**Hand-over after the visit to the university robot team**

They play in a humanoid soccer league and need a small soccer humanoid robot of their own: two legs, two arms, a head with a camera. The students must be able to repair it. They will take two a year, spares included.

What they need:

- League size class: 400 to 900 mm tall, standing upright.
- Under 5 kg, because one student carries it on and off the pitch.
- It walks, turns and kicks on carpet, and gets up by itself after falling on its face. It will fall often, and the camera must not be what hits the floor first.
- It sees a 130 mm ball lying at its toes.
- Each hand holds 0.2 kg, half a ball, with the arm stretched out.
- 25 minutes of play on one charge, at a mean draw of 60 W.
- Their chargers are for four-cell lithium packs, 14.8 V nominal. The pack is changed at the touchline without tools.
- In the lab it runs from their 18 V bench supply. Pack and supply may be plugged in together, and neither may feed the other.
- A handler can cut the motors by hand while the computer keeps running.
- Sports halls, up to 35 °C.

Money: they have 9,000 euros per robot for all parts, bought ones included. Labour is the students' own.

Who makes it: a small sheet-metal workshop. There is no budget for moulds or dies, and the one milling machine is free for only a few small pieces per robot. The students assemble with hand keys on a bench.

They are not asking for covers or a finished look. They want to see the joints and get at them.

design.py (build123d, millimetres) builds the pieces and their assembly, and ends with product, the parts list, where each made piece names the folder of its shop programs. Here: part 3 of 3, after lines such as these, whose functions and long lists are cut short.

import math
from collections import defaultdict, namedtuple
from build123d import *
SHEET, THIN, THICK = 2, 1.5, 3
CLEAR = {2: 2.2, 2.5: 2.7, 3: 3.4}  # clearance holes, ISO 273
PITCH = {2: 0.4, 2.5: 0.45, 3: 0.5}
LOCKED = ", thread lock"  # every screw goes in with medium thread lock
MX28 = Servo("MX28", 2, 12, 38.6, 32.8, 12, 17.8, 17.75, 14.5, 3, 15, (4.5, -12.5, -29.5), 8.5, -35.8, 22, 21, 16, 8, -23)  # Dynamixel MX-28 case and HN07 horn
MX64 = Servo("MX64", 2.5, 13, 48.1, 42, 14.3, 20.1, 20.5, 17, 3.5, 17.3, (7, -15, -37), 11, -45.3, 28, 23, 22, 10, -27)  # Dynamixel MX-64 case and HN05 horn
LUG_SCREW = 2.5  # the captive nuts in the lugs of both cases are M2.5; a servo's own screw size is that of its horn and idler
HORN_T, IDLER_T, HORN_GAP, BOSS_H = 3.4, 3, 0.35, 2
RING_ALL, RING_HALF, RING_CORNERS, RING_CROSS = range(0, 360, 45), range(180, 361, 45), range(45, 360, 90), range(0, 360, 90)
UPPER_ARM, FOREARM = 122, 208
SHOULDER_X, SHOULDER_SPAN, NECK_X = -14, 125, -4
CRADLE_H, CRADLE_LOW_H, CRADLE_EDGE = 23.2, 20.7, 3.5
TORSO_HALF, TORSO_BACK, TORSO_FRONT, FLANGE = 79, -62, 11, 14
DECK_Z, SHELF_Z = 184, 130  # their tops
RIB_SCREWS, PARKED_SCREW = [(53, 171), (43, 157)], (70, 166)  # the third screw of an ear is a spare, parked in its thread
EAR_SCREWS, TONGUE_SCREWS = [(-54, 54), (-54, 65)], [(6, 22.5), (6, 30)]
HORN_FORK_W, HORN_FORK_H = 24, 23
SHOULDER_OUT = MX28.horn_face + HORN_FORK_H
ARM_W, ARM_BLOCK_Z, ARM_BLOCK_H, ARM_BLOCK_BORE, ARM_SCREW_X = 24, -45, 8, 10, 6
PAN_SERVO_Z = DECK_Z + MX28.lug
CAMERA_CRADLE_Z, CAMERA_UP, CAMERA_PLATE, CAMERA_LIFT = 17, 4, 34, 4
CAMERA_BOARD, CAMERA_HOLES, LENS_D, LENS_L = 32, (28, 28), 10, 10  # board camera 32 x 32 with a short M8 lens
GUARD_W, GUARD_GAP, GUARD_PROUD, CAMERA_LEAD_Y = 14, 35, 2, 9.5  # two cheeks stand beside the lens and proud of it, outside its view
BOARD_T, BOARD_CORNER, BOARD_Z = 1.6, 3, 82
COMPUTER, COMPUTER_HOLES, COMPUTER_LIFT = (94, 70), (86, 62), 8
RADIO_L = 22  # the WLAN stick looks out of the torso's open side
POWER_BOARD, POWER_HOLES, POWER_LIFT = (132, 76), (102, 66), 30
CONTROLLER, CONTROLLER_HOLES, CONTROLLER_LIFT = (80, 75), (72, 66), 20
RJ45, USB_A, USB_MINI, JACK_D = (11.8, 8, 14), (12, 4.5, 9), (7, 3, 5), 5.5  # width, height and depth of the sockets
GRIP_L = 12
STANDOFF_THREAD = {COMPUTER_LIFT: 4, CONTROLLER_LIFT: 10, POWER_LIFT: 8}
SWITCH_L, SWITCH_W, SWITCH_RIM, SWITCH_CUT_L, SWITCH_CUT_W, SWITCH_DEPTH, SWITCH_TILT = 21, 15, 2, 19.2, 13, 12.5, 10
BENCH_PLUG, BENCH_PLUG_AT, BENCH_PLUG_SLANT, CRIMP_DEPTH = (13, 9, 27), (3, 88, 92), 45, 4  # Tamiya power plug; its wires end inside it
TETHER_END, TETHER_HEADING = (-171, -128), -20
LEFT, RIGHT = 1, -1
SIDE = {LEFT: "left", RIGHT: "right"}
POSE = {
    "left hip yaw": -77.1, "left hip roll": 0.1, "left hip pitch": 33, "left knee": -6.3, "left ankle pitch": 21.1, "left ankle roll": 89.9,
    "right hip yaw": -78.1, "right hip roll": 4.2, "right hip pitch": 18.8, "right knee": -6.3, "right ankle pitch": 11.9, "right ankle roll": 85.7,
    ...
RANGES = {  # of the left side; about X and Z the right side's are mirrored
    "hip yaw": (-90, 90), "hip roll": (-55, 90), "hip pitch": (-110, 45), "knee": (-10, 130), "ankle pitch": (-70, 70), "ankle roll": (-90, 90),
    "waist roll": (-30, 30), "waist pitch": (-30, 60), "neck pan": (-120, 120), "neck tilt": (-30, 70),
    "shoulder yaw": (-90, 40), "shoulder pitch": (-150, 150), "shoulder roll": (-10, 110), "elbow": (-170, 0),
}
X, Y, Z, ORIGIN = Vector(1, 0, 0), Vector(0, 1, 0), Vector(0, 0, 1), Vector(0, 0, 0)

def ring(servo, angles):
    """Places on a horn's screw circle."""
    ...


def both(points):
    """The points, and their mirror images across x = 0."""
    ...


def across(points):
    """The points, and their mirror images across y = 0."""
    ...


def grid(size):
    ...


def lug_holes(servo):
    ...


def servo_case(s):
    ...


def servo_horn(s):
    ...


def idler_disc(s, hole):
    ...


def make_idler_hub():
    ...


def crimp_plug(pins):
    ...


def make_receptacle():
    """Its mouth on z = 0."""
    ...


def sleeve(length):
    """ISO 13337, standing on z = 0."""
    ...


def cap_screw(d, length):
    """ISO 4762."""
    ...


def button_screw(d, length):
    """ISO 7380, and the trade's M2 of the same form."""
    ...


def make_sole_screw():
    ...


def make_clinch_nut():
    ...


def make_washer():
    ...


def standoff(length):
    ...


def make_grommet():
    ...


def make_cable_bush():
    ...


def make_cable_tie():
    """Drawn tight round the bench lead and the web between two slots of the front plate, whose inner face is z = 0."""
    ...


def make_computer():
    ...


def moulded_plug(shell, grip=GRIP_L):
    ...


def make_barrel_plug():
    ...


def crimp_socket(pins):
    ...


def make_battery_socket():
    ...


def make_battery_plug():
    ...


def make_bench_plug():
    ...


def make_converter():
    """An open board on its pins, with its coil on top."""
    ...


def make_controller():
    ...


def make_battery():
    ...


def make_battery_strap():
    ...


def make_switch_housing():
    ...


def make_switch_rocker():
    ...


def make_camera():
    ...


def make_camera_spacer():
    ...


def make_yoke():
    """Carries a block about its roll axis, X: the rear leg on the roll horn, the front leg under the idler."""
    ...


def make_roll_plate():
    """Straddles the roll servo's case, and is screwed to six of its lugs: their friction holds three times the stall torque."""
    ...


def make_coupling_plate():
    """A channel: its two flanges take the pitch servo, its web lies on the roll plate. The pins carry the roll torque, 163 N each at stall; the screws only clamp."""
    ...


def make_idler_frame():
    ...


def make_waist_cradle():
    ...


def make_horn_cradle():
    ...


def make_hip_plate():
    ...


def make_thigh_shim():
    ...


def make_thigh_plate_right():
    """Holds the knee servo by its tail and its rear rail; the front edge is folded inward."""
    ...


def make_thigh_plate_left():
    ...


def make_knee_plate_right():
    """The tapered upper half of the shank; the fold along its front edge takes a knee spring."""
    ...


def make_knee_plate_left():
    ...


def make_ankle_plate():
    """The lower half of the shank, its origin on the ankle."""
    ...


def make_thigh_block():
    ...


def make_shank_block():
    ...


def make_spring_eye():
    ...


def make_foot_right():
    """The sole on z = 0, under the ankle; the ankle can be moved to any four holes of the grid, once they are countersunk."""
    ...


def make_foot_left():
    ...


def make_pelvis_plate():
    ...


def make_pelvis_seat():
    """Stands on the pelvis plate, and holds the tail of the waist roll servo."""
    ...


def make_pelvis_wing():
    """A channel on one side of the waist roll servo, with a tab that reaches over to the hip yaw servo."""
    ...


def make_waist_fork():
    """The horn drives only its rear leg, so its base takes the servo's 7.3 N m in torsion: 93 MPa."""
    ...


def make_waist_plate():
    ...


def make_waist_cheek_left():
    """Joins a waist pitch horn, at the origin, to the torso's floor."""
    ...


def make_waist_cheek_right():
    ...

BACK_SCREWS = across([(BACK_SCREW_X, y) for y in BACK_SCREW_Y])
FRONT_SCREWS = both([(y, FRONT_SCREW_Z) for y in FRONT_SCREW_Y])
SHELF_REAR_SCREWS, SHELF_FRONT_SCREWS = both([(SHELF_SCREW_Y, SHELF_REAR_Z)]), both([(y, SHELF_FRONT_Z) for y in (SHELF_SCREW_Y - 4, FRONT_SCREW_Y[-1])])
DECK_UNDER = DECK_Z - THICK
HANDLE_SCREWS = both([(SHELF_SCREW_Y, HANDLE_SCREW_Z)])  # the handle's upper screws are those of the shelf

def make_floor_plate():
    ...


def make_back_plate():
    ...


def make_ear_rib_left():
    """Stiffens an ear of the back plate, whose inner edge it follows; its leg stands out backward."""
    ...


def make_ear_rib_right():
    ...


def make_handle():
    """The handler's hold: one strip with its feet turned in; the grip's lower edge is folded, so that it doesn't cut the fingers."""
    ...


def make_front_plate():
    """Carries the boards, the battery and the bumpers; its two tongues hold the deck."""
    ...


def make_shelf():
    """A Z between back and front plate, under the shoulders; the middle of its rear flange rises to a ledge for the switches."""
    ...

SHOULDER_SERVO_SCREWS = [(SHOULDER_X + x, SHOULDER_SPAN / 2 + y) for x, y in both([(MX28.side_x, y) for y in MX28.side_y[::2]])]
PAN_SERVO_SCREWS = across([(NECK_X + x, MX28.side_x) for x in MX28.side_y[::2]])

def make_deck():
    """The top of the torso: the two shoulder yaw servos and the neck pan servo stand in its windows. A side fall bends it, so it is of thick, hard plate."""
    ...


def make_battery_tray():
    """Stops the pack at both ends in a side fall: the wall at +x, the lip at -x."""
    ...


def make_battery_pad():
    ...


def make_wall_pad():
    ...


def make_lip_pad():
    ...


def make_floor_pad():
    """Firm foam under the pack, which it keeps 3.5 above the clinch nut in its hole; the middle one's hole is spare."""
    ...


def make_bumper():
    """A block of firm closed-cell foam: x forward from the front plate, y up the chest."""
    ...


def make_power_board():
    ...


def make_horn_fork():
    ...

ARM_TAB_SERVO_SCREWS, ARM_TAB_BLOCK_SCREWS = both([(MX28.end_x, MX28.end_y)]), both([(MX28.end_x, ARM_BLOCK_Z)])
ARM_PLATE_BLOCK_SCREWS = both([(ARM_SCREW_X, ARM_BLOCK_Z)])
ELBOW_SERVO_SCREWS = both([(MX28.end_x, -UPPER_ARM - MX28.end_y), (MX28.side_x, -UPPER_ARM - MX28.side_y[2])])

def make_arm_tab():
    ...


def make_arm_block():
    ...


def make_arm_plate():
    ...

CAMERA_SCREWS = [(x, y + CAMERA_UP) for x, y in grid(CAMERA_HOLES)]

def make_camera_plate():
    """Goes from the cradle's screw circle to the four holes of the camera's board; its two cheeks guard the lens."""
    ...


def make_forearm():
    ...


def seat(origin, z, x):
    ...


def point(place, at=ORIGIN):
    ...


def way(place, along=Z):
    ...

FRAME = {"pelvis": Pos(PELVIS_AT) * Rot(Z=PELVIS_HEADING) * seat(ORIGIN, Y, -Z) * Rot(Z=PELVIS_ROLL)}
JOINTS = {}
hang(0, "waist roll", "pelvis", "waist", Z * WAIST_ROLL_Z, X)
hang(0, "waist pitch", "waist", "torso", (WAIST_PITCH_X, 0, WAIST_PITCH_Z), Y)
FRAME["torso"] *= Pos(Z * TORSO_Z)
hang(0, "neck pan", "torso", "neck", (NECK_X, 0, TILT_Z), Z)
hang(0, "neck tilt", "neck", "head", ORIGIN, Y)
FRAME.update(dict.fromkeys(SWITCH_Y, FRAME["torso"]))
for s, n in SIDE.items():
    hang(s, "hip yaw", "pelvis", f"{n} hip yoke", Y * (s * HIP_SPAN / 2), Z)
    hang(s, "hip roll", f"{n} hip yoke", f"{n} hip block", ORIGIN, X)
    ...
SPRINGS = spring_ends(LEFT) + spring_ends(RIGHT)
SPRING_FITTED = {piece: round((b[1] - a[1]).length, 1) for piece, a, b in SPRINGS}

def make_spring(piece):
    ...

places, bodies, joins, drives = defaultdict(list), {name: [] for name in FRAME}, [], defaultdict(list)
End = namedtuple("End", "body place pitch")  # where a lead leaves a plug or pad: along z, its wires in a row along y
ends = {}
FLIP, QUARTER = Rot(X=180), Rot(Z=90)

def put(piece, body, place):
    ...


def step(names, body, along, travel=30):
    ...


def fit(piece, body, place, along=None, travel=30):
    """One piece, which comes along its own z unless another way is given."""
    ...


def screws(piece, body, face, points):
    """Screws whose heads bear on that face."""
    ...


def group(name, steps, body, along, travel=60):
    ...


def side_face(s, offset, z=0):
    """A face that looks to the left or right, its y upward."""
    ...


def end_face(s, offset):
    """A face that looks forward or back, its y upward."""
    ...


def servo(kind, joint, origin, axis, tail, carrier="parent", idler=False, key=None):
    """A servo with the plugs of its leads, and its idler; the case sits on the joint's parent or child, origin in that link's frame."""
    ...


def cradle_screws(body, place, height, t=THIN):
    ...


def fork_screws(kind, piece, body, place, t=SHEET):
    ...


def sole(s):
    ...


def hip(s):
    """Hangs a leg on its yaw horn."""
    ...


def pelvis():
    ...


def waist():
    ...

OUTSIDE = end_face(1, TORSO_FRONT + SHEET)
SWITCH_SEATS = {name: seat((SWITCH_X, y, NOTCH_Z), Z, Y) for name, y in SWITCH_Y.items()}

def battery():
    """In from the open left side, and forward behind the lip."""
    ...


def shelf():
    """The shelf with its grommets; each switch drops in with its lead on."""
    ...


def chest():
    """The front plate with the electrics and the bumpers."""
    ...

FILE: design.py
def arm(s):
    """From the shoulder roll servo to the tip. Each servo is laid on one plate, and the other plate closes it."""
    n = SIDE[s]
    upper, fore = f"{n} upper arm", f"{n} forearm"
    steps = [fit("Arm block", upper, Pos(Z * ARM_BLOCK_Z))]
    for k in SIDE:
        steps += [fit("Arm tab", upper, end_face(k, MX28.lug)), screws("Black screw M2x6", upper, end_face(k, MX28.lug + SHEET), ARM_TAB_BLOCK_SCREWS)]
        if k == LEFT:
            steps += group(f"{n} shoulder roll servo", servo(MX28, f"{n} shoulder roll", ORIGIN, X, -Z, "child", idler=True), upper, -X)
        steps.append(screws("Black screw M2.5x5", upper, end_face(k, MX28.lug + SHEET), ARM_TAB_SERVO_SCREWS))
    for k in SIDE:
        steps += [fit("Arm plate", upper, side_face(k, MX28.lug)), screws("Screw M2x6", upper, side_face(k, MX28.lug + SHEET), ARM_PLATE_BLOCK_SCREWS)]
        if k == LEFT:
            steps += group(f"{n} elbow servo", servo(MX28, f"{n} elbow", Z * -UPPER_ARM, Y * s, Z), upper, -Y)
        steps.append(screws("Screw M2.5x5", upper, side_face(k, MX28.lug + SHEET), ELBOW_SERVO_SCREWS))
    return steps + [fit("Forearm", fore, side_face(s, MX28.horn_face)), screws("Screw M2x6", fore, side_face(s, MX28.horn_face + THICK), ring(MX28, RING_CORNERS))]


def shoulder_fork(s):
    return seat(Y * (s * SHOULDER_OUT), Y * s, X)


def hung_arm(s):
    fork = f"{SIDE[s]} shoulder fork"
    return [*group(f"{SIDE[s]} arm", arm(s), fork, Y * s), *fork_screws(MX28, "Screw M2x5", fork, shoulder_fork(s))]


def shoulders():
    """The deck with both shoulders and the head."""
    under = Pos(Z * DECK_UNDER) * FLIP
    steps = [fit("Deck", "torso", Pos(Z * DECK_UNDER)), *group("pan servo", servo(MX28, "neck pan", (NECK_X, 0, PAN_SERVO_Z), Z, -X), "torso", Z)]
    for s, n in SIDE.items():
        steps += group(f"{n} shoulder yaw servo", servo(MX28, f"{n} shoulder yaw", (SHOULDER_X, s * SHOULDER_SPAN / 2, PAN_SERVO_Z), -Z, Y * -s), "torso", Z)
    steps.append(screws("Black screw M2.5x6", "torso", under, across(SHOULDER_SERVO_SCREWS) + PAN_SERVO_SCREWS))
    for s, n in SIDE.items():
        body, fork = f"{n} shoulder", f"{n} shoulder fork"
        hanger, base = Pos(Z * CRADLE_LOW_H) * FLIP, shoulder_fork(s)
        steps += [fit("Horn cradle", body, hanger), screws("Screw M2x4", body, hanger * Pos(Z * THIN), ring(MX28, RING_CORNERS)),
                  *group(f"{n} shoulder pitch servo", servo(MX28, f"{n} shoulder pitch", ORIGIN, Y * s, -X), body, -Z), *cradle_screws(body, hanger, CRADLE_LOW_H),
                  fit("Horn fork", fork, base), screws("Screw M2x5", fork, base * Pos(Z * (SHEET - HORN_FORK_H)), ring(MX28, RING_CORNERS))]
    neck, mount, plate = QUARTER, seat((CRADLE_LOW_H, 0, CAMERA_CRADLE_Z), -X, -Z), seat((CRADLE_LOW_H, 0, CAMERA_CRADLE_Z), X, Y)
    board = plate * Pos(0, CAMERA_UP, SHEET + CAMERA_LIFT)
    ends["camera"] = End("head", board * seat((CAMERA_BOARD / 2, CAMERA_LEAD_Y, -1), X, Z), 0)
    camera = [fit("Camera plate", "head", plate), fit("Horn cradle", "head", mount), screws("Screw M2x4", "head", mount * Pos(Z * THIN), ring(MX28, RING_CORNERS)),
              step([put("Camera spacer", "head", plate * Pos(*at, SHEET)) for at in CAMERA_SCREWS], "head", X, 10),
              fit("Camera", "head", board), screws("Screw M2x8", "head", board * Pos(Z * BOARD_T), grid(CAMERA_HOLES))]
    head = [*servo(MX28, "neck tilt", ORIGIN, -Y, Z, "child", idler=True), *group("camera", camera, "head", X), *cradle_screws("head", mount, CRADLE_LOW_H)]
    return steps + [fit("Horn fork", "neck", neck), screws("Screw M2x5", "neck", neck * Pos(Z * (SHEET - HORN_FORK_H)), ring(MX28, RING_CORNERS)),
                    *group("head", head, "neck", Z), *fork_screws(MX28, "Screw M2x5", "neck", neck)]


def back():
    """The back plate with the ribs of its ears and the handle, whose screws the key's short arm reaches."""
    return [fit("Back plate", "torso", Location(), -X), *[fit(f"Ear rib {n}", "torso", Location(), -X) for n in SIDE.values()],
            screws("Screw M2x4", "torso", end_face(-1, SHEET - TORSO_BACK), both(RIB_SCREWS)), screws("Screw M2x4", "torso", end_face(-1, -TORSO_BACK), both([PARKED_SCREW])),
            fit("Handle", "torso", Location(), -X), screws("Screw M2x4", "torso", end_face(-1, SHEET - TORSO_BACK), HANDLE_SCREWS)]


def upper_body():
    top = Pos(Z * DECK_Z)
    return [*waist(), *group("chest", chest(), "torso", X, 80), screws("Screw M2x4", "torso", OUTSIDE, FRONT_SCREWS), *shelf(), screws("Screw M2x4", "torso", OUTSIDE, SHELF_FRONT_SCREWS),
            *group("shoulders", shoulders(), "torso", Z, 160), screws("Screw M2x5", "torso", top, across(TONGUE_SCREWS)), *hung_arm(LEFT), *hung_arm(RIGHT),
            *group("back", back(), "torso", -X, 30), screws("Screw M2x4", "torso", FLIP, BACK_SCREWS),
            {"put": screws("Screw M2x6", "torso", end_face(-1, SHEET - TORSO_BACK), SHELF_REAR_SCREWS)["put"],
             "path": [way(FRAME["torso"], X * -12), way(FRAME["torso"], Z * -60)]},  # up from under the handle, then forward
            *[], screws("Screw M2x5", "torso", top, across(EAR_SCREWS)), *battery()]


def loose_ends():
    bench = Pos(BENCH_PLUG_AT) * Rot(X=90 + BENCH_PLUG_SLANT)
    tether = FRAME["pelvis"].inverse() * Pos(*TETHER_END, RJ45[1] / 2 + 1.25) * Rot(Z=TETHER_HEADING) * seat(ORIGIN, -X, Z)
    ends["bench plug"], ends["tether"] = End("torso", bench * Pos(Z * -CRIMP_DEPTH), BENCH_PLUG[0] / 2), End("pelvis", tether * Pos(Z * GRIP_L), 0)
    return [fit("Bench plug", "torso", bench, Y), fit("Network plug", "pelvis", tether, -X)]


def hook_springs():
    steps, springs = [], []
    for piece, (body_a, a), (body_b, b) in SPRINGS:
        name = put(piece, body_a, FRAME[body_a].inverse() * Plane(a, z_dir=b - a).location)
        steps.append(step([name], body_b, X if piece.startswith("Knee") else -X, 10))
        springs.append({"copy": name, "from": [body_a, a], "to": [body_b, b]})
    return steps, springs


# ================================================================ wiring
Lead = namedtuple("Lead", "d spread colours")
BUS, PAIR = Lead(1.3, 1.6, ["black"] * 3), Lead(1.3, 1.5, ["black"] * 2)
WRAPPED = Lead(4, 0, ["black"])  # the three bus wires in a sleeve, round a shoulder
SUPPLY, MAIN, BENCH = Lead(1.3, 1.5, ["red", "black"]), Lead(2.6, 3, ["red", "black"]), Lead(2.4, 3, ["#1487c8", "red"])
USB, NETWORK = Lead(3, 0, ["black"]), Lead(5.5, 0, ["#1487c8"])
ANKLE_LINK = [(x, y, 23) for x, y in ((-21.5, -8.5), (-21.5, -16.5), (-25, -19), (-37, -18.5), (-44, -17))]  # flat against the roll servo, inside the sweep of the ankle plate
# Each lead is at least 14 longer than its way at the ends of its joints' ranges; those of the waist pitch servos have their loop under the torso's floor.
ROUTES = [
    ("battery", "board battery", MAIN, {"torso": [(-13, 69, 27), (-31, 78, 34), (-49, 74, 44), (-49, 66, 52)]}),
    ("bench plug", "board bench", BENCH, {"torso": [(7, 80, 82), (9.5, 70, 78), (5, 61, 72), (-8, 60, 69), (-23, 73, 73), (-48, 79, 78), (-54, 67, 69)]}),
    ("main switch", "board main switch", PAIR, {"torso": [(-48, 23, 115), (-49, 42, 114), (-40, 57, 114)]}),
    ("servo switch", "board servo switch", PAIR, {"torso": [(-48, -17, 115), (-49, -42, 115), (-40, -57, 114)]}),
    ("board 5 V", "computer supply", SUPPLY, {"torso": [(-37, -67, 51), (-30, -76, 52), (-11, -70, 58)]}),
    ("board controller supply", "controller supply", SUPPLY, {"torso": [(-46, -58, 59), (-54, -49, 65), (-58, -41, 70)]}),
    ("board controller bus", "controller bus", BUS, {"torso": [(-37, -45, 58), (-35, -42, 47), (-36, -32, 39), (-46, -21, 35), (-56, -23, 37), (-58, -24, 47)]}),
    ("controller USB", "computer USB 1", USB, {"torso": [(-41, -64, 96), (-27, -76, 92), (-11, -72, 87)]}),
    ("camera", "computer USB 2", USB,
     {"head": [(19, 32, 25)], "neck": [(-2, 33, -2)],
      "torso": [(-30, 28, 226), (-50, 22, 205), (-51, 27, 168), (-38, 29, 142), (-31, 14, 124), (-30, -20, 123), (-28, -44, 121), (-22, -70, 117), (-11, -72, 107)]}),
    ("computer network", "tether", NETWORK,
     {"torso": [(-7, 70, 88), (-9, 97, 83)], "floor": [(-207, 367, 13), (-247, 303, 4), (-289, 206, 4), (-304, 127, 3), (-295, 45, 3), (-274, -28, 3), (-244, -77, 3), (-208, -112, 4)]}),
    ("board left hip", "left waist pitch top", BUS,
     {"torso": [(-45, 46, 79), (-50, 42, 50), (-46, 28, 20), (-41, 24, 7)], "waist": [(-40, 22, 65), (-48, 16, 57), (-52, 7, 61), (-48, 4, 68), (-37, 8, 72), (-24, 14, 73)]}),
    ("left waist pitch bottom", "left hip yaw right", BUS,
     {"waist": [(-30, 17, 25), (-36, 25, 26), (-34, 39, 26), (-22, 45, 17)], "pelvis": [(-16, 40, 87), (-22, 30, 71), (-24, 33, 58)]}),
    ("board left knee", "left knee rear", BUS,
     {"torso": [(-41, 48, 64), (-40, 44, 41), (-38, 32, 18), (-37, 28, 0)], "waist": [(-39, 32, 62), (-34, 44, 38), (-12, 45, 21)],
      "pelvis": [(0, 32, 90), (0, 21, 68), (-4, 23, 50), (-5, 30, 33), (-14, 26, 23), (-37, 51, 21), (-35, 83, 22)],
      "left hip block": [(-42, 8, 21), (-39, 24, 3), (-29, 21, -15), (-22, 17, -22), (-19, 5, -33), (-7, 0, -45)],
      "left thigh": [(26, -1, -45), (38, 0, -59), (31, 0, -68), (11, 0, -65), (1, 0, -75), (-3, 0, -91), (-20, 3, -99, 2.5), (-31, 4, -112, 3)]}),
    ("board left ankle", "left hip pitch rear", BUS,
     {"torso": [(-44, 49, 73), (-45, 44, 44), (-41, 32, 19), (-40, 28, 0)], "waist": [(-41, 32, 62), (-36, 44, 37), (-15, 46, 20)],
      "pelvis": [(-7, 32, 89), (-8, 22, 68), (-9, 23, 51), (-8, 30, 33), (-18, 24, 26), (-44, 51, 25), (-42, 89, 29)],
      "left hip block": [(-35, 8, 23), (-34, 26, 5), (-27, 22, -7), (-22, 17, -16), (-21, 7, -21)]}),
    ("left ankle pitch rear", "left ankle roll right", BUS, {"left ankle block": ANKLE_LINK}),
    ("board left shoulder", "left shoulder pitch bottom", BUS, {"torso": [(-43, 46, 114), (-35, 49, 124), (-21, 53, 124), (-15, 61, 135)], "left shoulder": [(-17, -4, -24)]}),
    ("left shoulder roll right", "left elbow front", BUS, {"left upper arm": [(0, -22, -27), (16, -17, -43), (22, -8, -70), (25, -4, -92)]}),
    ("left hip yaw left", "left hip roll right", BUS,
     {"pelvis": [(-18, 90, 56), (2, 100, 52), (9, 112, 34), (-8, 117, 19), (-30, 104, 24, 2.5)], "left hip block": [(-62, -30, -1, 3), (-56, -33, -18, 2.5), (-47, -26, -23)]}),
    ("left hip pitch front", "left ankle pitch front", BUS,
     {"left hip block": [(32, 2, -26, 3)], "left thigh": [(51, 0, -40, 5), (46, 0, -92, 6), (27, 0, -92, 3), (20, 0, -106), (27, 0, -126, 2.5), (40, 0, -158, 3)],
      "left shank": [(19, 1, -35), (-2, 10, -39), (-10, 6, -52), (-4, 0, -67), (0, -1, -76), (0, 2, -91), (-5, 11, -105), (-7, 8, -119), (2, -10, -125)],
      "left ankle block": [(14, -8, 57, 2.5), (29, 0, 50, 3.5), (31, 4, 31, 3.5)]}),
    ("board right hip", "right waist pitch top", BUS,
     {"torso": [(-45, -46, 79), (-50, -42, 50), (-45, -28, 21), (-39, -24, 6)], "waist": [(-40, -22, 65), (-48, -15, 58), (-52, -7, 61), (-48, -3, 68), (-37, -8, 72), (-24, -14, 73)]}),
    ("right waist pitch bottom", "right hip yaw left", BUS,
     {"waist": [(-30, -17, 25), (-36, -25, 26), (-34, -39, 26), (-22, -45, 17)], "pelvis": [(-16, -40, 87), (-22, -30, 71), (-24, -33, 58)]}),
    ("board right knee", "right knee rear", BUS,
     {"torso": [(-40, -46, 64), (-41, -42, 42), (-40, -32, 18), (-38, -29, 1)], "waist": [(-37, -32, 62), (-31, -41, 39), (-12, -43, 21)],
      "pelvis": [(-2, -32, 88), (-3, -22, 68), (-1, -23, 50), (-3, -30, 38), (-14, -30, 24)],
      "right hip block": [(-42, 9, 18), (-42, 24, 2), (-30, 24, -19), (-21, 18, -26), (-19, 4, -33), (-4, 0, -43)],
      "right thigh": [(26, 0, -37), (43, 0, -42), (37, 0, -60), (12, 0, -65), (2, 0, -75), (-4, 0, -91), (-20, -3, -99, 2.5), (-32, -4, -112, 3)]}),
    ("board right ankle", "right hip pitch rear", BUS,
     {"torso": [(-43, -46, 72), (-46, -43, 46), (-43, -32, 18), (-40, -28, 1)], "waist": [(-39, -32, 63), (-37, -43, 37), (-15, -45, 20)],
      "pelvis": [(-9, -33, 88), (-11, -22, 67), (-6, -22, 53), (-7, -28, 39), (-14, -26, 29), (-22, -16, 15)],
      "right hip block": [(-47, 16, 18), (-44, 29, 6), (-27, 26, -14), (-22, 13, -19), (-22, 0, -22)]}),
    ("right ankle pitch rear", "right ankle roll right", BUS, {"right ankle block": ANKLE_LINK}),
    ("board right shoulder", "right shoulder pitch bottom", BUS,
     {"torso": [(-44, -45, 110), (-41, -50, 123), (-29, -65, 121), (-19, -60, 126), (-19, -55, 133)], "right shoulder": [(-19, 3.5, -21.5)]}),
    ("right shoulder roll left", "right elbow front", BUS, {"right upper arm": [(1, 23, -27), (16, 19, -45), (22, 8, -70), (25, 4, -92)]}),
    ("right hip yaw right", "right hip roll right", BUS,
     {"pelvis": [(-17, -86, 55), (-2, -90, 48), (-5, -92, 36), (-24, -91, 33), (-44, -87, 26)], "right hip block": [(-34, -43, 2), (-42, -36, -14), (-45, -26, -21)]}),
    ("right hip pitch front", "right ankle pitch front", BUS,
     {"right hip block": [(33, -2, -22, 3)], "right thigh": [(52, 0, -30, 5), (47, 0, -62, 4), (24, 0, -77), (20, 0, -104), (27, 0, -126, 2.5), (40, 0, -158, 3)],
      "right shank": [(19, 1, -35), (-2, 10, -38), (-10, 6, -52), (-4, 0, -67), (0, -1, -76), (0, 2, -91), (-5, 11, -105), (-7, 8, -119), (2, -10, -125)],
      "right ankle block": [(14, -8, 57, 2.5), (29, -1, 50, 3.5), (32, -3, 31, 3.5)]}),
    ("board waist", "waist roll right", BUS,
     {"torso": [(-51, -43, 85), (-52, -45, 52), (-53, -29, 23), (-42, -26, 4)], "waist": [(-42, -26, 61), (-38, -35, 41), (-28, -49, 33), (0, -50, 27)],
      "pelvis": [(6, -41, 88), (4, -31, 72)]}),
    ("board left arm", "left shoulder roll left", WRAPPED,
     {"torso": [(-44, 53, 100), (-47, 70, 101), (-24, 89, 104)], "left shoulder": [(-45, 23, -30), (-50, 33, 8), (-41, 33, 43), (-21, 45, 56), (-2, 64, 40)],
      "left upper arm": [(11, 37, -4), (-1, 31, -18)]}),
    ("board right arm", "right shoulder yaw rear", BUS, {"torso": [(-43, -44, 105), (-46, -34, 122), (-48, -30, 140), (-51, -30, 165), (-51, -32, 188), (-42, -38, 200)]}),
    ("right shoulder yaw front", "right shoulder roll right", WRAPPED,
     {"torso": [(20, -44, 217), (3, -54, 243), (-8, -68, 250), (-17, -90, 254), (-22, -107, 246), (-24, -111, 226)], "right shoulder fork": [(28, -40, 40)],
      "right upper arm": [(6, -35, -8)]}),
    ("board head", "left shoulder yaw rear", BUS, {"torso": [(-49, 43, 97), (-53, 36, 110), (-47, 32, 130), (-51, 33, 165), (-51, 33, 188), (-42, 38, 200)]}),
    ("left shoulder yaw front", "neck pan left", BUS,
     {"torso": [(12, 43, 209), (2, 58, 232), (-8, 67, 256), (-8, 62, 283), (-10, 51, 290), (-10, 42, 271), (-13, 40, 237), (-31, 31, 222), (-37, 27, 207), (-32, 23, 197)]}),
    ("neck pan right", "neck tilt rear", BUS, {"torso": [(-32, -28, 197), (-48, -34, 210), (-61, -26, 234)], "neck": [(-55, -12, 18)], "head": [(-40, 1, 26)]}),
]
LEAD_ENDS = {name for route in ROUTES for name in route[:2]}


def harness(start, end, lead, route):
    """The wires of one lead, side by side."""
    a, b = (FRAME[ends[name].body] * ends[name].place for name in (start, end))
    stations = [(ends[start].body, a.position, ends[start].pitch)]
    for body, points in route.items():
        for x, y, z, *spread in points:
            stations.append(("pelvis", Vector(x, y, z), lead.spread) if body == "floor" else (body, point(FRAME[body], (x, y, z)), spread[0] if spread else lead.spread))
    stations.append((ends[end].body, b.position, ends[end].pitch))
    chords = [(q[1] - p[1]).normalized() for p, q in zip(stations, stations[1:])]
    headings = [way(a), *[(p + q).normalized() for p, q in zip(chords, chords[1:])], -way(b)]
    rows = [way(a, Y)]
    for heading in headings[1:-1]:
        rows.append((rows[-1] - heading * rows[-1].dot(heading)).normalized())
    rows.append(way(b, Y) * math.copysign(1, rows[-1].dot(way(b, Y))))
    middle = (len(lead.colours) - 1) / 2
    return [{"d": lead.d, "finish": f"{colour} plastic", "through": [[body, at + row * (spread * (n - middle)), heading] for (body, at, spread), row, heading in zip(stations, rows, headings)]}
            for n, colour in enumerate(lead.colours)]


LEG, ARM, TRUNK = list(RANGES)[:6], list(RANGES)[10:], list(RANGES)[6:10]
CHAINS = {"left_leg": [f"left {j}" for j in LEG], "right_leg": [f"right {j}" for j in LEG], "left_arm": [f"left {j}" for j in ARM], "right_arm": [f"right {j}" for j in ARM], "trunk": TRUNK}


def key_frame(seconds, **chains):
    return {"move": {joint: round(angle - POSE[joint], 1) for chain, angles in chains.items() for joint, angle in zip(CHAINS[chain], angles)}, "seconds": seconds}


STIR = key_frame(0.5, left_leg=[POSE[j] for j in CHAINS["left_leg"]], right_leg=(-70, -22, 19, 0, 10, 70), left_arm=(-72, -92, -2, -82), right_arm=(-20, -10, -25, -140), trunk=(-6, -24, -14, 0))
PUSH = key_frame(0.5, left_leg=(-65, -22, 33, 5, 10, 60), right_leg=(-40, -25, 25, 25, 0, 35), left_arm=(-50, -104, 0, -66), right_arm=(0, -50, -15, -105), trunk=(0, -30, 0, -20))
READY = key_frame(0.6, left_leg=(0, 5, 30, 30, 0, 0), right_leg=(0, -5, 30, 30, 0, 0), left_arm=(0, -102, 15, -52), right_arm=(0, -62, 0, -82), trunk=(0, -30, 0, -20))
SHOW = [
    STIR, PUSH, READY,
    key_frame(0.6, left_leg=(5, 10, 42, 80, -25, -10), right_leg=(5, 0, 18, 5, 15, 10), trunk=(8, -30, 70, -20)),
    key_frame(0.7, left_leg=(-5, 0, 22, 10, 15, 10), right_leg=(-5, -10, 42, 80, -25, -10), trunk=(-8, -30, -70, -20)),
    key_frame(0.6, right_leg=(0, -8, 44, 120, 45, 0), trunk=(0, -30, -15, 45)),
    key_frame(0.4, right_leg=(0, -5, 12, 0, 30, 0)),
    READY, PUSH, STIR, {"move": dict.fromkeys(POSE, 0), "seconds": 0.5},
]


if __name__ == "__main__":
    order = [*pelvis(), *hip(LEFT), *hip(RIGHT), *sole(RIGHT), *sole(LEFT), *group("upper body", upper_body(), "waist", Z), *fork_screws(MX64, "Screw M2.5x6", "waist", FLIP, THICK)]
    spring_steps, springs = hook_springs()
    order += spring_steps + loose_ends()

    def copies(piece, shape):
        return [place * shape for place in places[piece]]

    assembly = Compound(children=[
        *copies("Foot left", make_foot_left()),  # Foot left
        *copies("Foot right", make_foot_right()),  # Foot right
        *copies("Yoke", make_yoke()),  # Yoke
        *copies("Roll plate", make_roll_plate()),  # Roll plate
        *copies("Coupling plate", make_coupling_plate()),  # Coupling plate
        *copies("Idler frame", make_idler_frame()),  # Idler frame
        *copies("Hip idler frame", make_idler_frame()),  # Hip idler frame
        *copies("Ankle plate", make_ankle_plate()),  # Ankle plate
        *copies("Knee plate left", make_knee_plate_left()),  # Knee plate left
        *copies("Knee plate right", make_knee_plate_right()),  # Knee plate right
        *copies("Shank block", make_shank_block()),  # Shank block
        *copies("Thigh plate left", make_thigh_plate_left()),  # Thigh plate left
        *copies("Thigh plate right", make_thigh_plate_right()),  # Thigh plate right
        *copies("Thigh block", make_thigh_block()),  # Thigh block
        *copies("Thigh shim", make_thigh_shim()),  # Thigh shim
        *copies("Hip plate", make_hip_plate()),  # Hip plate
        *copies("Spring eye", make_spring_eye()),  # Spring eye
        *copies("Pelvis plate", make_pelvis_plate()),  # Pelvis plate
        *copies("Pelvis seat", make_pelvis_seat()),  # Pelvis seat
        *copies("Pelvis wing", make_pelvis_wing()),  # Pelvis wing
        *copies("Waist fork", make_waist_fork()),  # Waist fork
        *copies("Waist plate", make_waist_plate()),  # Waist plate
        *copies("Waist cradle", make_waist_cradle()),  # Waist cradle
        *copies("Waist cheek left", make_waist_cheek_left()),  # Waist cheek left
        *copies("Waist cheek right", make_waist_cheek_right()),  # Waist cheek right
        *copies("Floor plate", make_floor_plate()),  # Floor plate
        *copies("Back plate", make_back_plate()),  # Back plate
        *copies("Ear rib left", make_ear_rib_left()),  # Ear rib left
        *copies("Ear rib right", make_ear_rib_right()),  # Ear rib right
        *copies("Handle", make_handle()),  # Handle
        *copies("Front plate", make_front_plate()),  # Front plate
        *copies("Shelf", make_shelf()),  # Shelf
        *copies("Deck", make_deck()),  # Deck
        *copies("Horn cradle", make_horn_cradle()),  # Horn cradle
        *copies("Horn fork", make_horn_fork()),  # Horn fork
        *copies("Arm tab", make_arm_tab()),  # Arm tab
        *copies("Arm block", make_arm_block()),  # Arm block
        *copies("Arm plate", make_arm_plate()),  # Arm plate
        *copies("Forearm", make_forearm()),  # Forearm
        *copies("Camera plate", make_camera_plate()),  # Camera plate
        *copies("Power board", make_power_board()),  # Power board
        *copies("Battery tray", make_battery_tray()),  # Battery tray
        *copies("Battery pad", make_battery_pad()),  # Battery pad
        *copies("Wall pad", make_wall_pad()),  # Wall pad
        *copies("Lip pad", make_lip_pad()),  # Lip pad
        *copies("Floor pad", make_floor_pad()),  # Floor pad
        *copies("Bumper", make_bumper()),  # Bumper
        *copies("Hip spring left", make_spring("Hip spring left")),  # Hip spring left
        *copies("Hip spring right", make_spring("Hip spring right")),  # Hip spring right
        *copies("Knee spring", make_spring("Knee spring")),  # Knee spring
        *copies("Inner waist spring left", make_spring("Inner waist spring left")),  # Inner waist spring left
        *copies("Inner waist spring right", make_spring("Inner waist spring right")),  # Inner waist spring right
        *copies("Outer waist spring left", make_spring("Outer waist spring left")),  # Outer waist spring left
        *copies("Outer waist spring right", make_spring("Outer waist spring right")),  # Outer waist spring right
        *copies("MX28 case", servo_case(MX28)),  # MX28 case
        *copies("MX28 horn", servo_horn(MX28)),  # MX28 horn
        *copies("MX64 case", servo_case(MX64)),  # MX64 case
        *copies("MX64 horn", servo_horn(MX64)),  # MX64 horn
        *copies("MX28 idler hub", make_idler_hub()),  # MX28 idler hub
        *copies("MX28 idler disc", idler_disc(MX28, MX28.screw)),  # MX28 idler disc
        *copies("MX64 idler hub", make_idler_hub()),  # MX64 idler hub
        *copies("MX64 idler disc", idler_disc(MX64, MX64.screw)),  # MX64 idler disc
        *copies("Roll idler hub", make_idler_hub()),  # Roll idler hub
        *copies("Roll idler disc", idler_disc(MX28, CLEAR[2])),  # Roll idler disc
        *copies("Bus plug", crimp_plug(3)),  # Bus plug
        *copies("Pair plug", crimp_plug(2)),  # Pair plug
        *copies("Computer plug", crimp_plug(2)),  # Computer plug
        *copies("Receptacle", make_receptacle()),  # Receptacle
        *copies("Computer", make_computer()),  # Computer
        *copies("Bus socket", crimp_socket(3)),  # Bus socket
        *copies("Pair socket", crimp_socket(2)),  # Pair socket
        *copies("Computer socket", crimp_socket(2)),  # Computer socket
        *copies("Battery socket", make_battery_socket()),  # Battery socket
        *copies("Battery plug", make_battery_plug()),  # Battery plug
        *copies("Bench plug", make_bench_plug()),  # Bench plug
        *copies("Barrel plug", make_barrel_plug()),  # Barrel plug
        *copies("Network plug", moulded_plug(RJ45)),  # Network plug
        *copies("USB plug", moulded_plug(USB_A)),  # USB plug
        *copies("WLAN stick", moulded_plug(USB_A, RADIO_L)),  # WLAN stick
        *copies("Mini USB plug", moulded_plug(USB_MINI)),  # Mini USB plug
        *copies("Grommet", make_grommet()),  # Grommet
        *copies("Cable bush", make_cable_bush()),  # Cable bush
        *copies("Cable tie", make_cable_tie()),  # Cable tie
        *copies("Controller", make_controller()),  # Controller
        *copies("Converter", make_converter()),  # Converter
        *copies("Camera", make_camera()),  # Camera
        *copies("Camera spacer", make_camera_spacer()),  # Camera spacer
        *copies("Battery", make_battery()),  # Battery
        *copies("Battery strap", make_battery_strap()),  # Battery strap
        *copies("Switch housing", make_switch_housing()),  # Switch housing
        *copies("Switch rocker", make_switch_rocker()),  # Switch rocker
        *copies("Standoff M3x8", standoff(COMPUTER_LIFT)),  # Standoff M3x8
        *copies("Standoff M3x20", standoff(CONTROLLER_LIFT)),  # Standoff M3x20
        *copies("Standoff M3x30", standoff(POWER_LIFT)),  # Standoff M3x30
        *copies("Washer", make_washer()),  # Washer
        *copies("Clinch nut", make_clinch_nut()),  # Clinch nut
        *copies("Sleeve 3x4", sleeve(4)),  # Sleeve 3x4
        *copies("Sleeve 3x6", sleeve(6)),  # Sleeve 3x6
        *copies("Sleeve 3x8", sleeve(8)),  # Sleeve 3x8
        *copies("Black screw M2x5" + LOCKED, cap_screw(2, 5)),  # Black screw M2x5, thread lock
        *copies("Black screw M2x6" + LOCKED, cap_screw(2, 6)),  # Black screw M2x6, thread lock
        *copies("Black screw M2.5x5" + LOCKED, cap_screw(2.5, 5)),  # Black screw M2.5x5, thread lock
        *copies("Black screw M2.5x6" + LOCKED, cap_screw(2.5, 6)),  # Black screw M2.5x6, thread lock
        *copies("Black screw M2.5x8" + LOCKED, cap_screw(2.5, 8)),  # Black screw M2.5x8, thread lock
        *copies("Screw M2x4" + LOCKED, cap_screw(2, 4)),  # Screw M2x4, thread lock
        *copies("Screw M2x5" + LOCKED, cap_screw(2, 5)),  # Screw M2x5, thread lock
        *copies("Screw M2x6" + LOCKED, cap_screw(2, 6)),  # Screw M2x6, thread lock
        *copies("Screw M2x8" + LOCKED, cap_screw(2, 8)),  # Screw M2x8, thread lock
        *copies("Screw M2x10" + LOCKED, cap_screw(2, 10)),  # Screw M2x10, thread lock
        *copies("Screw M2x12" + LOCKED, cap_screw(2, 12)),  # Screw M2x12, thread lock
        *copies("Screw M2.5x5" + LOCKED, cap_screw(2.5, 5)),  # Screw M2.5x5, thread lock
        *copies("Screw M2.5x6" + LOCKED, cap_screw(2.5, 6)),  # Screw M2.5x6, thread lock
        *copies("Button screw M2x5" + LOCKED, button_screw(2, 5)),  # Button screw M2x5, thread lock
        *copies("Button screw M3x5" + LOCKED, button_screw(3, 5)),  # Button screw M3x5, thread lock
        *copies("Button screw M3x6" + LOCKED, button_screw(3, 6)),  # Button screw M3x6, thread lock
        *copies("Idler screw" + LOCKED, button_screw(3, 10)),  # Idler screw, thread lock
        *copies("Sole screw" + LOCKED, make_sole_screw()),  # Sole screw, thread lock
    ])

    def made(piece, material="aluminium 5052-H32", finish="aluminium"):
        return {"folder": piece.lower().replace(" ", "_"), "material": material, "finish": finish}

    def nuts(d, points, z0, z1):
        return [{"male": False, "d": d, "pitch": PITCH[d], "from": [x, y, z0], "to": [x, y, z1]} for x, y in points]

    def servo_pieces(s, bought, idler, grams):
        seat_z = s.horn_face - HORN_T - HORN_GAP
        return {
            f"{s.name} case": {"bought": bought, "material": "PA6-GF30", "finish": "black plastic", "grams": grams - 4,
                               "threads": nuts(LUG_SCREW, lug_holes(s), s.lug, s.lug - s.lug_t) + nuts(LUG_SCREW, lug_holes(s), -s.lug, s.lug_t - s.lug) + nuts(3, [(0, 0)], -seat_z, 5 - seat_z)},
            f"{s.name} horn": {"bought": bought, "material": "aluminium", "finish": "aluminium", "grams": 4, "threads": nuts(s.screw, ring(s, RING_ALL), s.horn_face, s.horn_face - HORN_T)},
            f"{s.name} idler hub": {"bought": idler, "material": "steel", "finish": "steel", "grams": 0.8},
            f"{s.name} idler disc": {"bought": idler, "material": "aluminium", "finish": "aluminium", "grams": 3.5, "threads": nuts(s.screw, ring(s, RING_ALL), 0, -IDLER_T)},
        }

    BARE = ["Foot left", "Foot right", "Ankle plate", "Knee plate left", "Knee plate right", "Thigh plate left", "Thigh plate right", "Thigh shim", "Hip plate", "Pelvis plate", "Pelvis seat",
            "Pelvis wing", "Waist fork", "Waist plate", "Waist cheek left", "Waist cheek right", "Floor plate", "Back plate", "Ear rib left", "Ear rib right", "Front plate", "Shelf",
            "Horn fork", "Arm plate", "Forearm", "Spring eye", "Battery tray"]
    BLACK = ["Yoke", "Roll plate", "Coupling plate", "Idler frame", "Waist cradle", "Horn cradle", "Arm tab", "Camera plate", "Handle"]
    SWITCH = "rectangular rocker switch 21 x 15, cut-out 19.2 x 13, 1-pole, 6 A"
    ROLL_IDLER = "idler bearing unit HN07-I101, disc with through holes on a ball bearing and hub"  # sold tapped; its holes are opened to 2.2 on fitting
    RATING = {"MX28": (0.6, 3.1, 402), "MX64": (1.4, 7.3, 468)}  # lasting and stall torque, N m, and degrees a second, at the rail's 14.8 V

    def drive(joint, by):
        rated, peak, speed = RATING[by[0].split()[0]]
        count = len(by) // 2
        return {"joint": joint, "by": by[:2], "rated": rated * count, "peak": peak * count, "speed": speed, "brake": False}

    def hinge(name, j):
        joint = {"name": name, "type": "hinge", "on": j.parent, "moves": j.child, "at": j.frame.position, "axis": way(j.frame, j.axis), "range": [round(end - POSE[name], 1) for end in j.range]}
        for s, n in SIDE.items():
            stances = {"leg": {f"{n}_leg": [0] * 6, f"{SIDE[-s]}_leg": (0, -s * 60, 0, 0, 0, 0)},
                       "arm": {f"{n}_arm": (0, -90, s * 45, 0), f"{SIDE[-s]}_arm": (0, 0, -s * 60, 0)}}
            for limb, stance in stances.items():
                if name in CHAINS[f"{n}_{limb}"]:
                    joint["after"] = {other: angle for other, angle in key_frame(0, **stance)["move"].items() if other != name}
        return joint

    def rocker(number, name):
        place = FRAME[name] * SWITCH_SEATS[name]
        return {"name": name, "type": "hinge", "on": "torso", "moves": name, "at": point(place, Z * SWITCH_RIM / 2), "axis": way(place, Y), "range": [0, 2 * SWITCH_TILT],
                "holds_by": [f"Switch rocker-{number}", f"Switch housing-{number}"]}

    product = {
        "name": "GOAL soccer humanoid robot",
        "yearly": 2,
        "balances": True,
        "pieces": {
            **{piece: made(piece) for piece in BARE},
            **{piece: made(piece, finish="black anodised aluminium") for piece in BLACK},
            "Hip idler frame": made("Idler frame"),  # anodised clear
            "Deck": made("Deck", "aluminium 6061-T6", "black anodised aluminium"),
            **{piece: made(piece, "aluminium 6061-T6") for piece in ("Shank block", "Thigh block", "Arm block")},
            **{piece: made(piece, "spring steel", "zinc steel") for piece in SPRING_FITTED},
            "Power board": made("Power board", "FR4", "black plastic"),
            **{piece: made(piece, "foam", "black foam") for piece in ("Battery pad", "Wall pad", "Lip pad", "Floor pad", "Bumper")},
            **servo_pieces(MX28, "Dynamixel MX-28T bus servo with absolute encoder, 14.8 V, 3.1 N m, 193:1", "idler bearing unit HN07-I101, disc on a ball bearing and hub", 72),
            **servo_pieces(MX64, "Dynamixel MX-64T bus servo with absolute encoder, 14.8 V, 7.3 N m, 200:1", "idler bearing unit HN05-I101, disc on a ball bearing and hub", 126),
            "Roll idler hub": {"bought": ROLL_IDLER, "material": "steel", "finish": "steel", "grams": 0.8},
            "Roll idler disc": {"bought": ROLL_IDLER, "material": "aluminium", "finish": "aluminium", "grams": 3.5},
            "Bus plug": {"bought": "keyed plug Molex SPOX 5264, 3 pins", "material": "PA6", "finish": "white plastic", "grams": 0.4},
            "Bus socket": {"bought": "keyed board socket Molex SPOX 5267, 3 tinned pins", "material": "PA6", "finish": "white plastic", "grams": 0.4},
            "Pair plug": {"bought": "keyed plug Molex SPOX 5264, 2 pins", "material": "PA6", "finish": "white plastic", "grams": 0.3},
            "Pair socket": {"bought": "keyed board socket Molex SPOX 5267, 2 tinned pins", "material": "PA6", "finish": "white plastic", "grams": 0.3},
            "Computer plug": {"bought": "keyed plug JST XHP-2, 2 pins, 3 A", "material": "PA6", "finish": "white plastic", "grams": 0.3},
            "Computer socket": {"bought": "keyed board socket JST B2B-XH-A, 2 tinned pins, 3 A", "material": "PA6", "finish": "white plastic", "grams": 0.3},
            "Receptacle": {"bought": "fully insulated crimp receptacle for a tab 4.8 x 0.8", "material": "PA6", "finish": "black plastic", "grams": 0.7},
            "Battery socket": {"bought": "keyed board socket XT30UPB-M, 2 pins, 30 A", "material": "PA6", "finish": "#d9a514 plastic", "grams": 0.9},
            "Battery plug": {"bought": "keyed plug XT30U-F, 2 pins, 30 A", "material": "PA6", "finish": "#d9a514 plastic", "grams": 0.9},
            "Bench plug": {"bought": "keyed plug Tamiya, 2 pins, 15 A", "material": "PA6", "finish": "white plastic", "grams": 3},
            "Barrel plug": {"bought": "DC barrel plug 5.5 x 2.1, short grip", "material": "PVC", "finish": "black plastic", "grams": 1.8},
            "USB plug": {"bought": "USB-A plug with a short grip", "material": "PVC", "finish": "black plastic", "grams": 3},
            "WLAN stick": {"bought": "USB WLAN stick 802.11n with its antenna, 5 V 1 W", "material": "ABS", "finish": "black plastic", "grams": 3},
            "Mini USB plug": {"bought": "mini USB plug with a short grip", "material": "PVC", "finish": "black plastic", "grams": 1.2},
            "Grommet": {"bought": "rubber grommet for a 16 mm hole, 16 x 12, 2 mm panel", "material": "rubber", "finish": "black rubber", "grams": 1.44, "flexible": True},
            "Cable bush": {"bought": "flanged plain bush 12 x 14 x 12, flange 20, plastic", "material": "PA6", "finish": "dark grey plastic", "grams": 0.94},
            "Cable tie": {"bought": "cable tie 2.5 x 100, nylon, 80 N", "material": "PA6", "finish": "black plastic", "grams": 0.3, "flexible": True},
            "Computer": {"bought": "single-board computer Odroid, 5 V 8 W, with heat sink", "material": "FR4", "finish": "#27303c plastic", "grams": 72},
            "Network plug": {"bought": "RJ45 plug with boot", "material": "PC", "finish": "#1487c8 plastic", "grams": 3},
            "Controller": {"bought": "sub-controller board CM-730 with gyroscope and accelerometer, 14.8 V 1 W", "material": "FR4", "finish": "#22303f plastic", "grams": 52},
            "Converter": {"bought": "buck-boost converter module TDK-Lambda i7C2W020A120V, 9 to 36 V in, set to 14.8 V, 20 A, tinned pins", "material": "FR4", "finish": "#22303f plastic", "grams": 25},
            "Camera": {"bought": "USB board camera 32 x 32, holes at 28, 720p, 150 degree M8 lens, with its lead, 5 V 1 W", "material": "FR4", "finish": "black plastic", "grams": 9},
            "Camera spacer": {"bought": "aluminium round spacer M2 x 4, plain, outside 4", "material": "aluminium", "finish": "aluminium", "grams": 0.1},
            "Battery": {"bought": "lithium polymer battery pack 4S 14.8 V 2.2 Ah with protection board, thermistor and balance socket", "material": "PVC", "finish": "#2c3440 plastic", "grams": 260},
            "Battery strap": {"bought": "hook-and-loop strap 12 x 200", "material": "fabric", "finish": "black fabric", "grams": 2},
            "Switch housing": {"bought": SWITCH, "material": "PA6", "finish": "black plastic", "grams": 2.8},
            "Switch rocker": {"bought": SWITCH, "material": "PA6", "finish": "black plastic", "grams": 0.9},
            **{f"Standoff M3x{n}": {"bought": f"hexagon standoff M3 x {n}, female-female, 5.5 across flats, brass", "material": "brass", "finish": "brass", "grams": grams,
                                   "threads": nuts(3, [(0, 0)], 0, depth) + nuts(3, [(0, 0)], n, n - depth)} for (n, depth), grams in zip(STANDOFF_THREAD.items(), (1.41, 3.52, 5.93))},
            "Washer": {"bought": "ISO7089 M3"},
            "Clinch nut": {"bought": "CLINCH M3"},
            **{f"Sleeve 3x{n}": {"bought": f"slotted spring pin ISO 13337 3 x {n}, light duty", "material": "spring steel", "finish": "steel", "grams": 0.02 * n} for n in (4, 6, 8)},
            **{f"Black screw {size}{LOCKED}": {"bought": f"ISO4762 {size}", "finish": "blackened steel"} for size in ("M2x5", "M2x6", "M2.5x5", "M2.5x6", "M2.5x8")},
            **{f"Screw {size}{LOCKED}": {"bought": f"ISO4762 {size}", "finish": "nickel steel"} for size in ("M2x4", "M2x5", "M2x6", "M2x8", "M2x10", "M2x12", "M2.5x5", "M2.5x6")},
            f"Button screw M2x5{LOCKED}": {"bought": "hexagon socket button head screw M2 x 5, 10.9", "material": "steel", "finish": "blackened steel", "grams": 0.17,
                                           "threads": [{"male": True, "d": 2, "pitch": PITCH[2], "from": [0, 0, 0], "to": [0, 0, -5]}]},
            **{f"Button screw {size}{LOCKED}": {"bought": f"ISO7380 {size}", "finish": "nickel steel"} for size in ("M3x5", "M3x6")},
            f"Idler screw{LOCKED}": {"bought": "ISO7380 M3x10", "finish": "nickel steel"},
            f"Sole screw{LOCKED}": {"bought": "ISO10642 M2x4", "finish": "blackened steel"},
        },
        "bodies": bodies,
        "joins": joins,  # clinch nuts are pressed until the sheet flows into their undercut; the switches snap into their cut-outs
        # The neck tilts through its whole range while it looks ahead; further round, SIDE_GLANCE keeps the head 3 mm off the shoulders.
        # The controller lets an arm swing back past the handle only while its shoulder is turned no more than 5 degrees backward, and keeps a folded forearm from behind the back.
        "joints": [hinge(*joint) for joint in JOINTS.items()] + [rocker(*switch) for switch in enumerate(SWITCH_SEATS, 1)],
        # The knee, bent 30 degrees, holds 1.6, of which its springs take 0.08; they are soft, so that they last through full strokes, wrapped round the servo.
        # The waist's springs centre the trunk with 0.3 at 15 degrees and 0.55 at 30.
        "drives": [drive(joint, by) for joint, by in drives.items()],
        "springs": springs,
        # Sources: the 4S pack, 13.2 to 16.8 V, behind a 20 A fuse, or 18 V through the bench lead and a 15 A fuse. Each has a MOSFET as an ideal diode:
        #   the higher source feeds the robot, and neither feeds the other. The pack is charged off the robot. The main switch works a MOSFET behind them.
        #   These MOSFETs have 1.4 milliohms: in air of 35 C they reach 65 C in hard walking, and 120 of their 175 C at the 24 A that the module's limit draws from an empty pack.
        # Logic rail: the source's voltage, 0.7 A, to the 5 V 3 A converter, which feeds the computer and, by USB, the camera and the WLAN stick.
        #   The controller takes it through a 1 A fuse, and so reports the pack's voltage to the computer.
        #   Under 14.0 V a buzzer on the power board sounds, and the robot sits down; under 13.2 V the board cuts the servos, while computer and controller run on.
        # Servo rail: held at 14.8 V by the buck-boost module, which starts it softly; 3.3 A mean, 9 A in hard walking, 20 A at most, where the module limits.
        #   The module, and a MOSFET behind it, are on only while the servo switch, the robot's stop, is closed, the controller has switched on its bus, and the pack is not spent.
        #   Each servo holds its driver and encoder, and has no brake. What one gives back in braking the others take, 2.5 A at rest; a 15 V suppressor clips the rest.
        # Twelve three-wire feeds (ground, supply, data), each behind a 3 A slow fuse in clips at the torso's open sides. A plug bears 3 A for good,
        #   and a feed's whole stall current for the seconds that its fuse does:
        #   each hip: waist pitch, hip yaw, hip roll (5.1 A at stall, 1.7 A on one leg); each knee alone (5.2 A, 1.1 A); each ankle: hip pitch, ankle pitch, ankle roll (5.1 A, 1.2 A);
        #   waist roll alone (5.2 A); each shoulder pitch alone; left arm: shoulder roll, elbow; right arm: shoulder yaw, roll, elbow; head: left shoulder yaw, pan, tilt (1.7 A a servo at stall).
        # The controller, with gyroscope and accelerometer, is the bus master, on USB to the computer. In a game the referee's signals come by WLAN, and the network cable is off.
        "cables": [wire for route in ROUTES for wire in harness(*route)],
        "tools": [{"on": f"Forearm-{n}", "at": point(FRAME[f"{SIDE[s]} forearm"], (0, s * (MX28.horn_face + THICK / 2), 5 - FOREARM)), "payload_kg": 0.2} for n, s in enumerate(SIDE, 1)],
        "order": order,  # each lead is threaded and plugged as its servo goes in; only the plugs are listed
        "show": SHOW,
        "spec": {"grams": 4100, "volts": 14.8, "watts": 60, "run_hours": 0.42},
    }
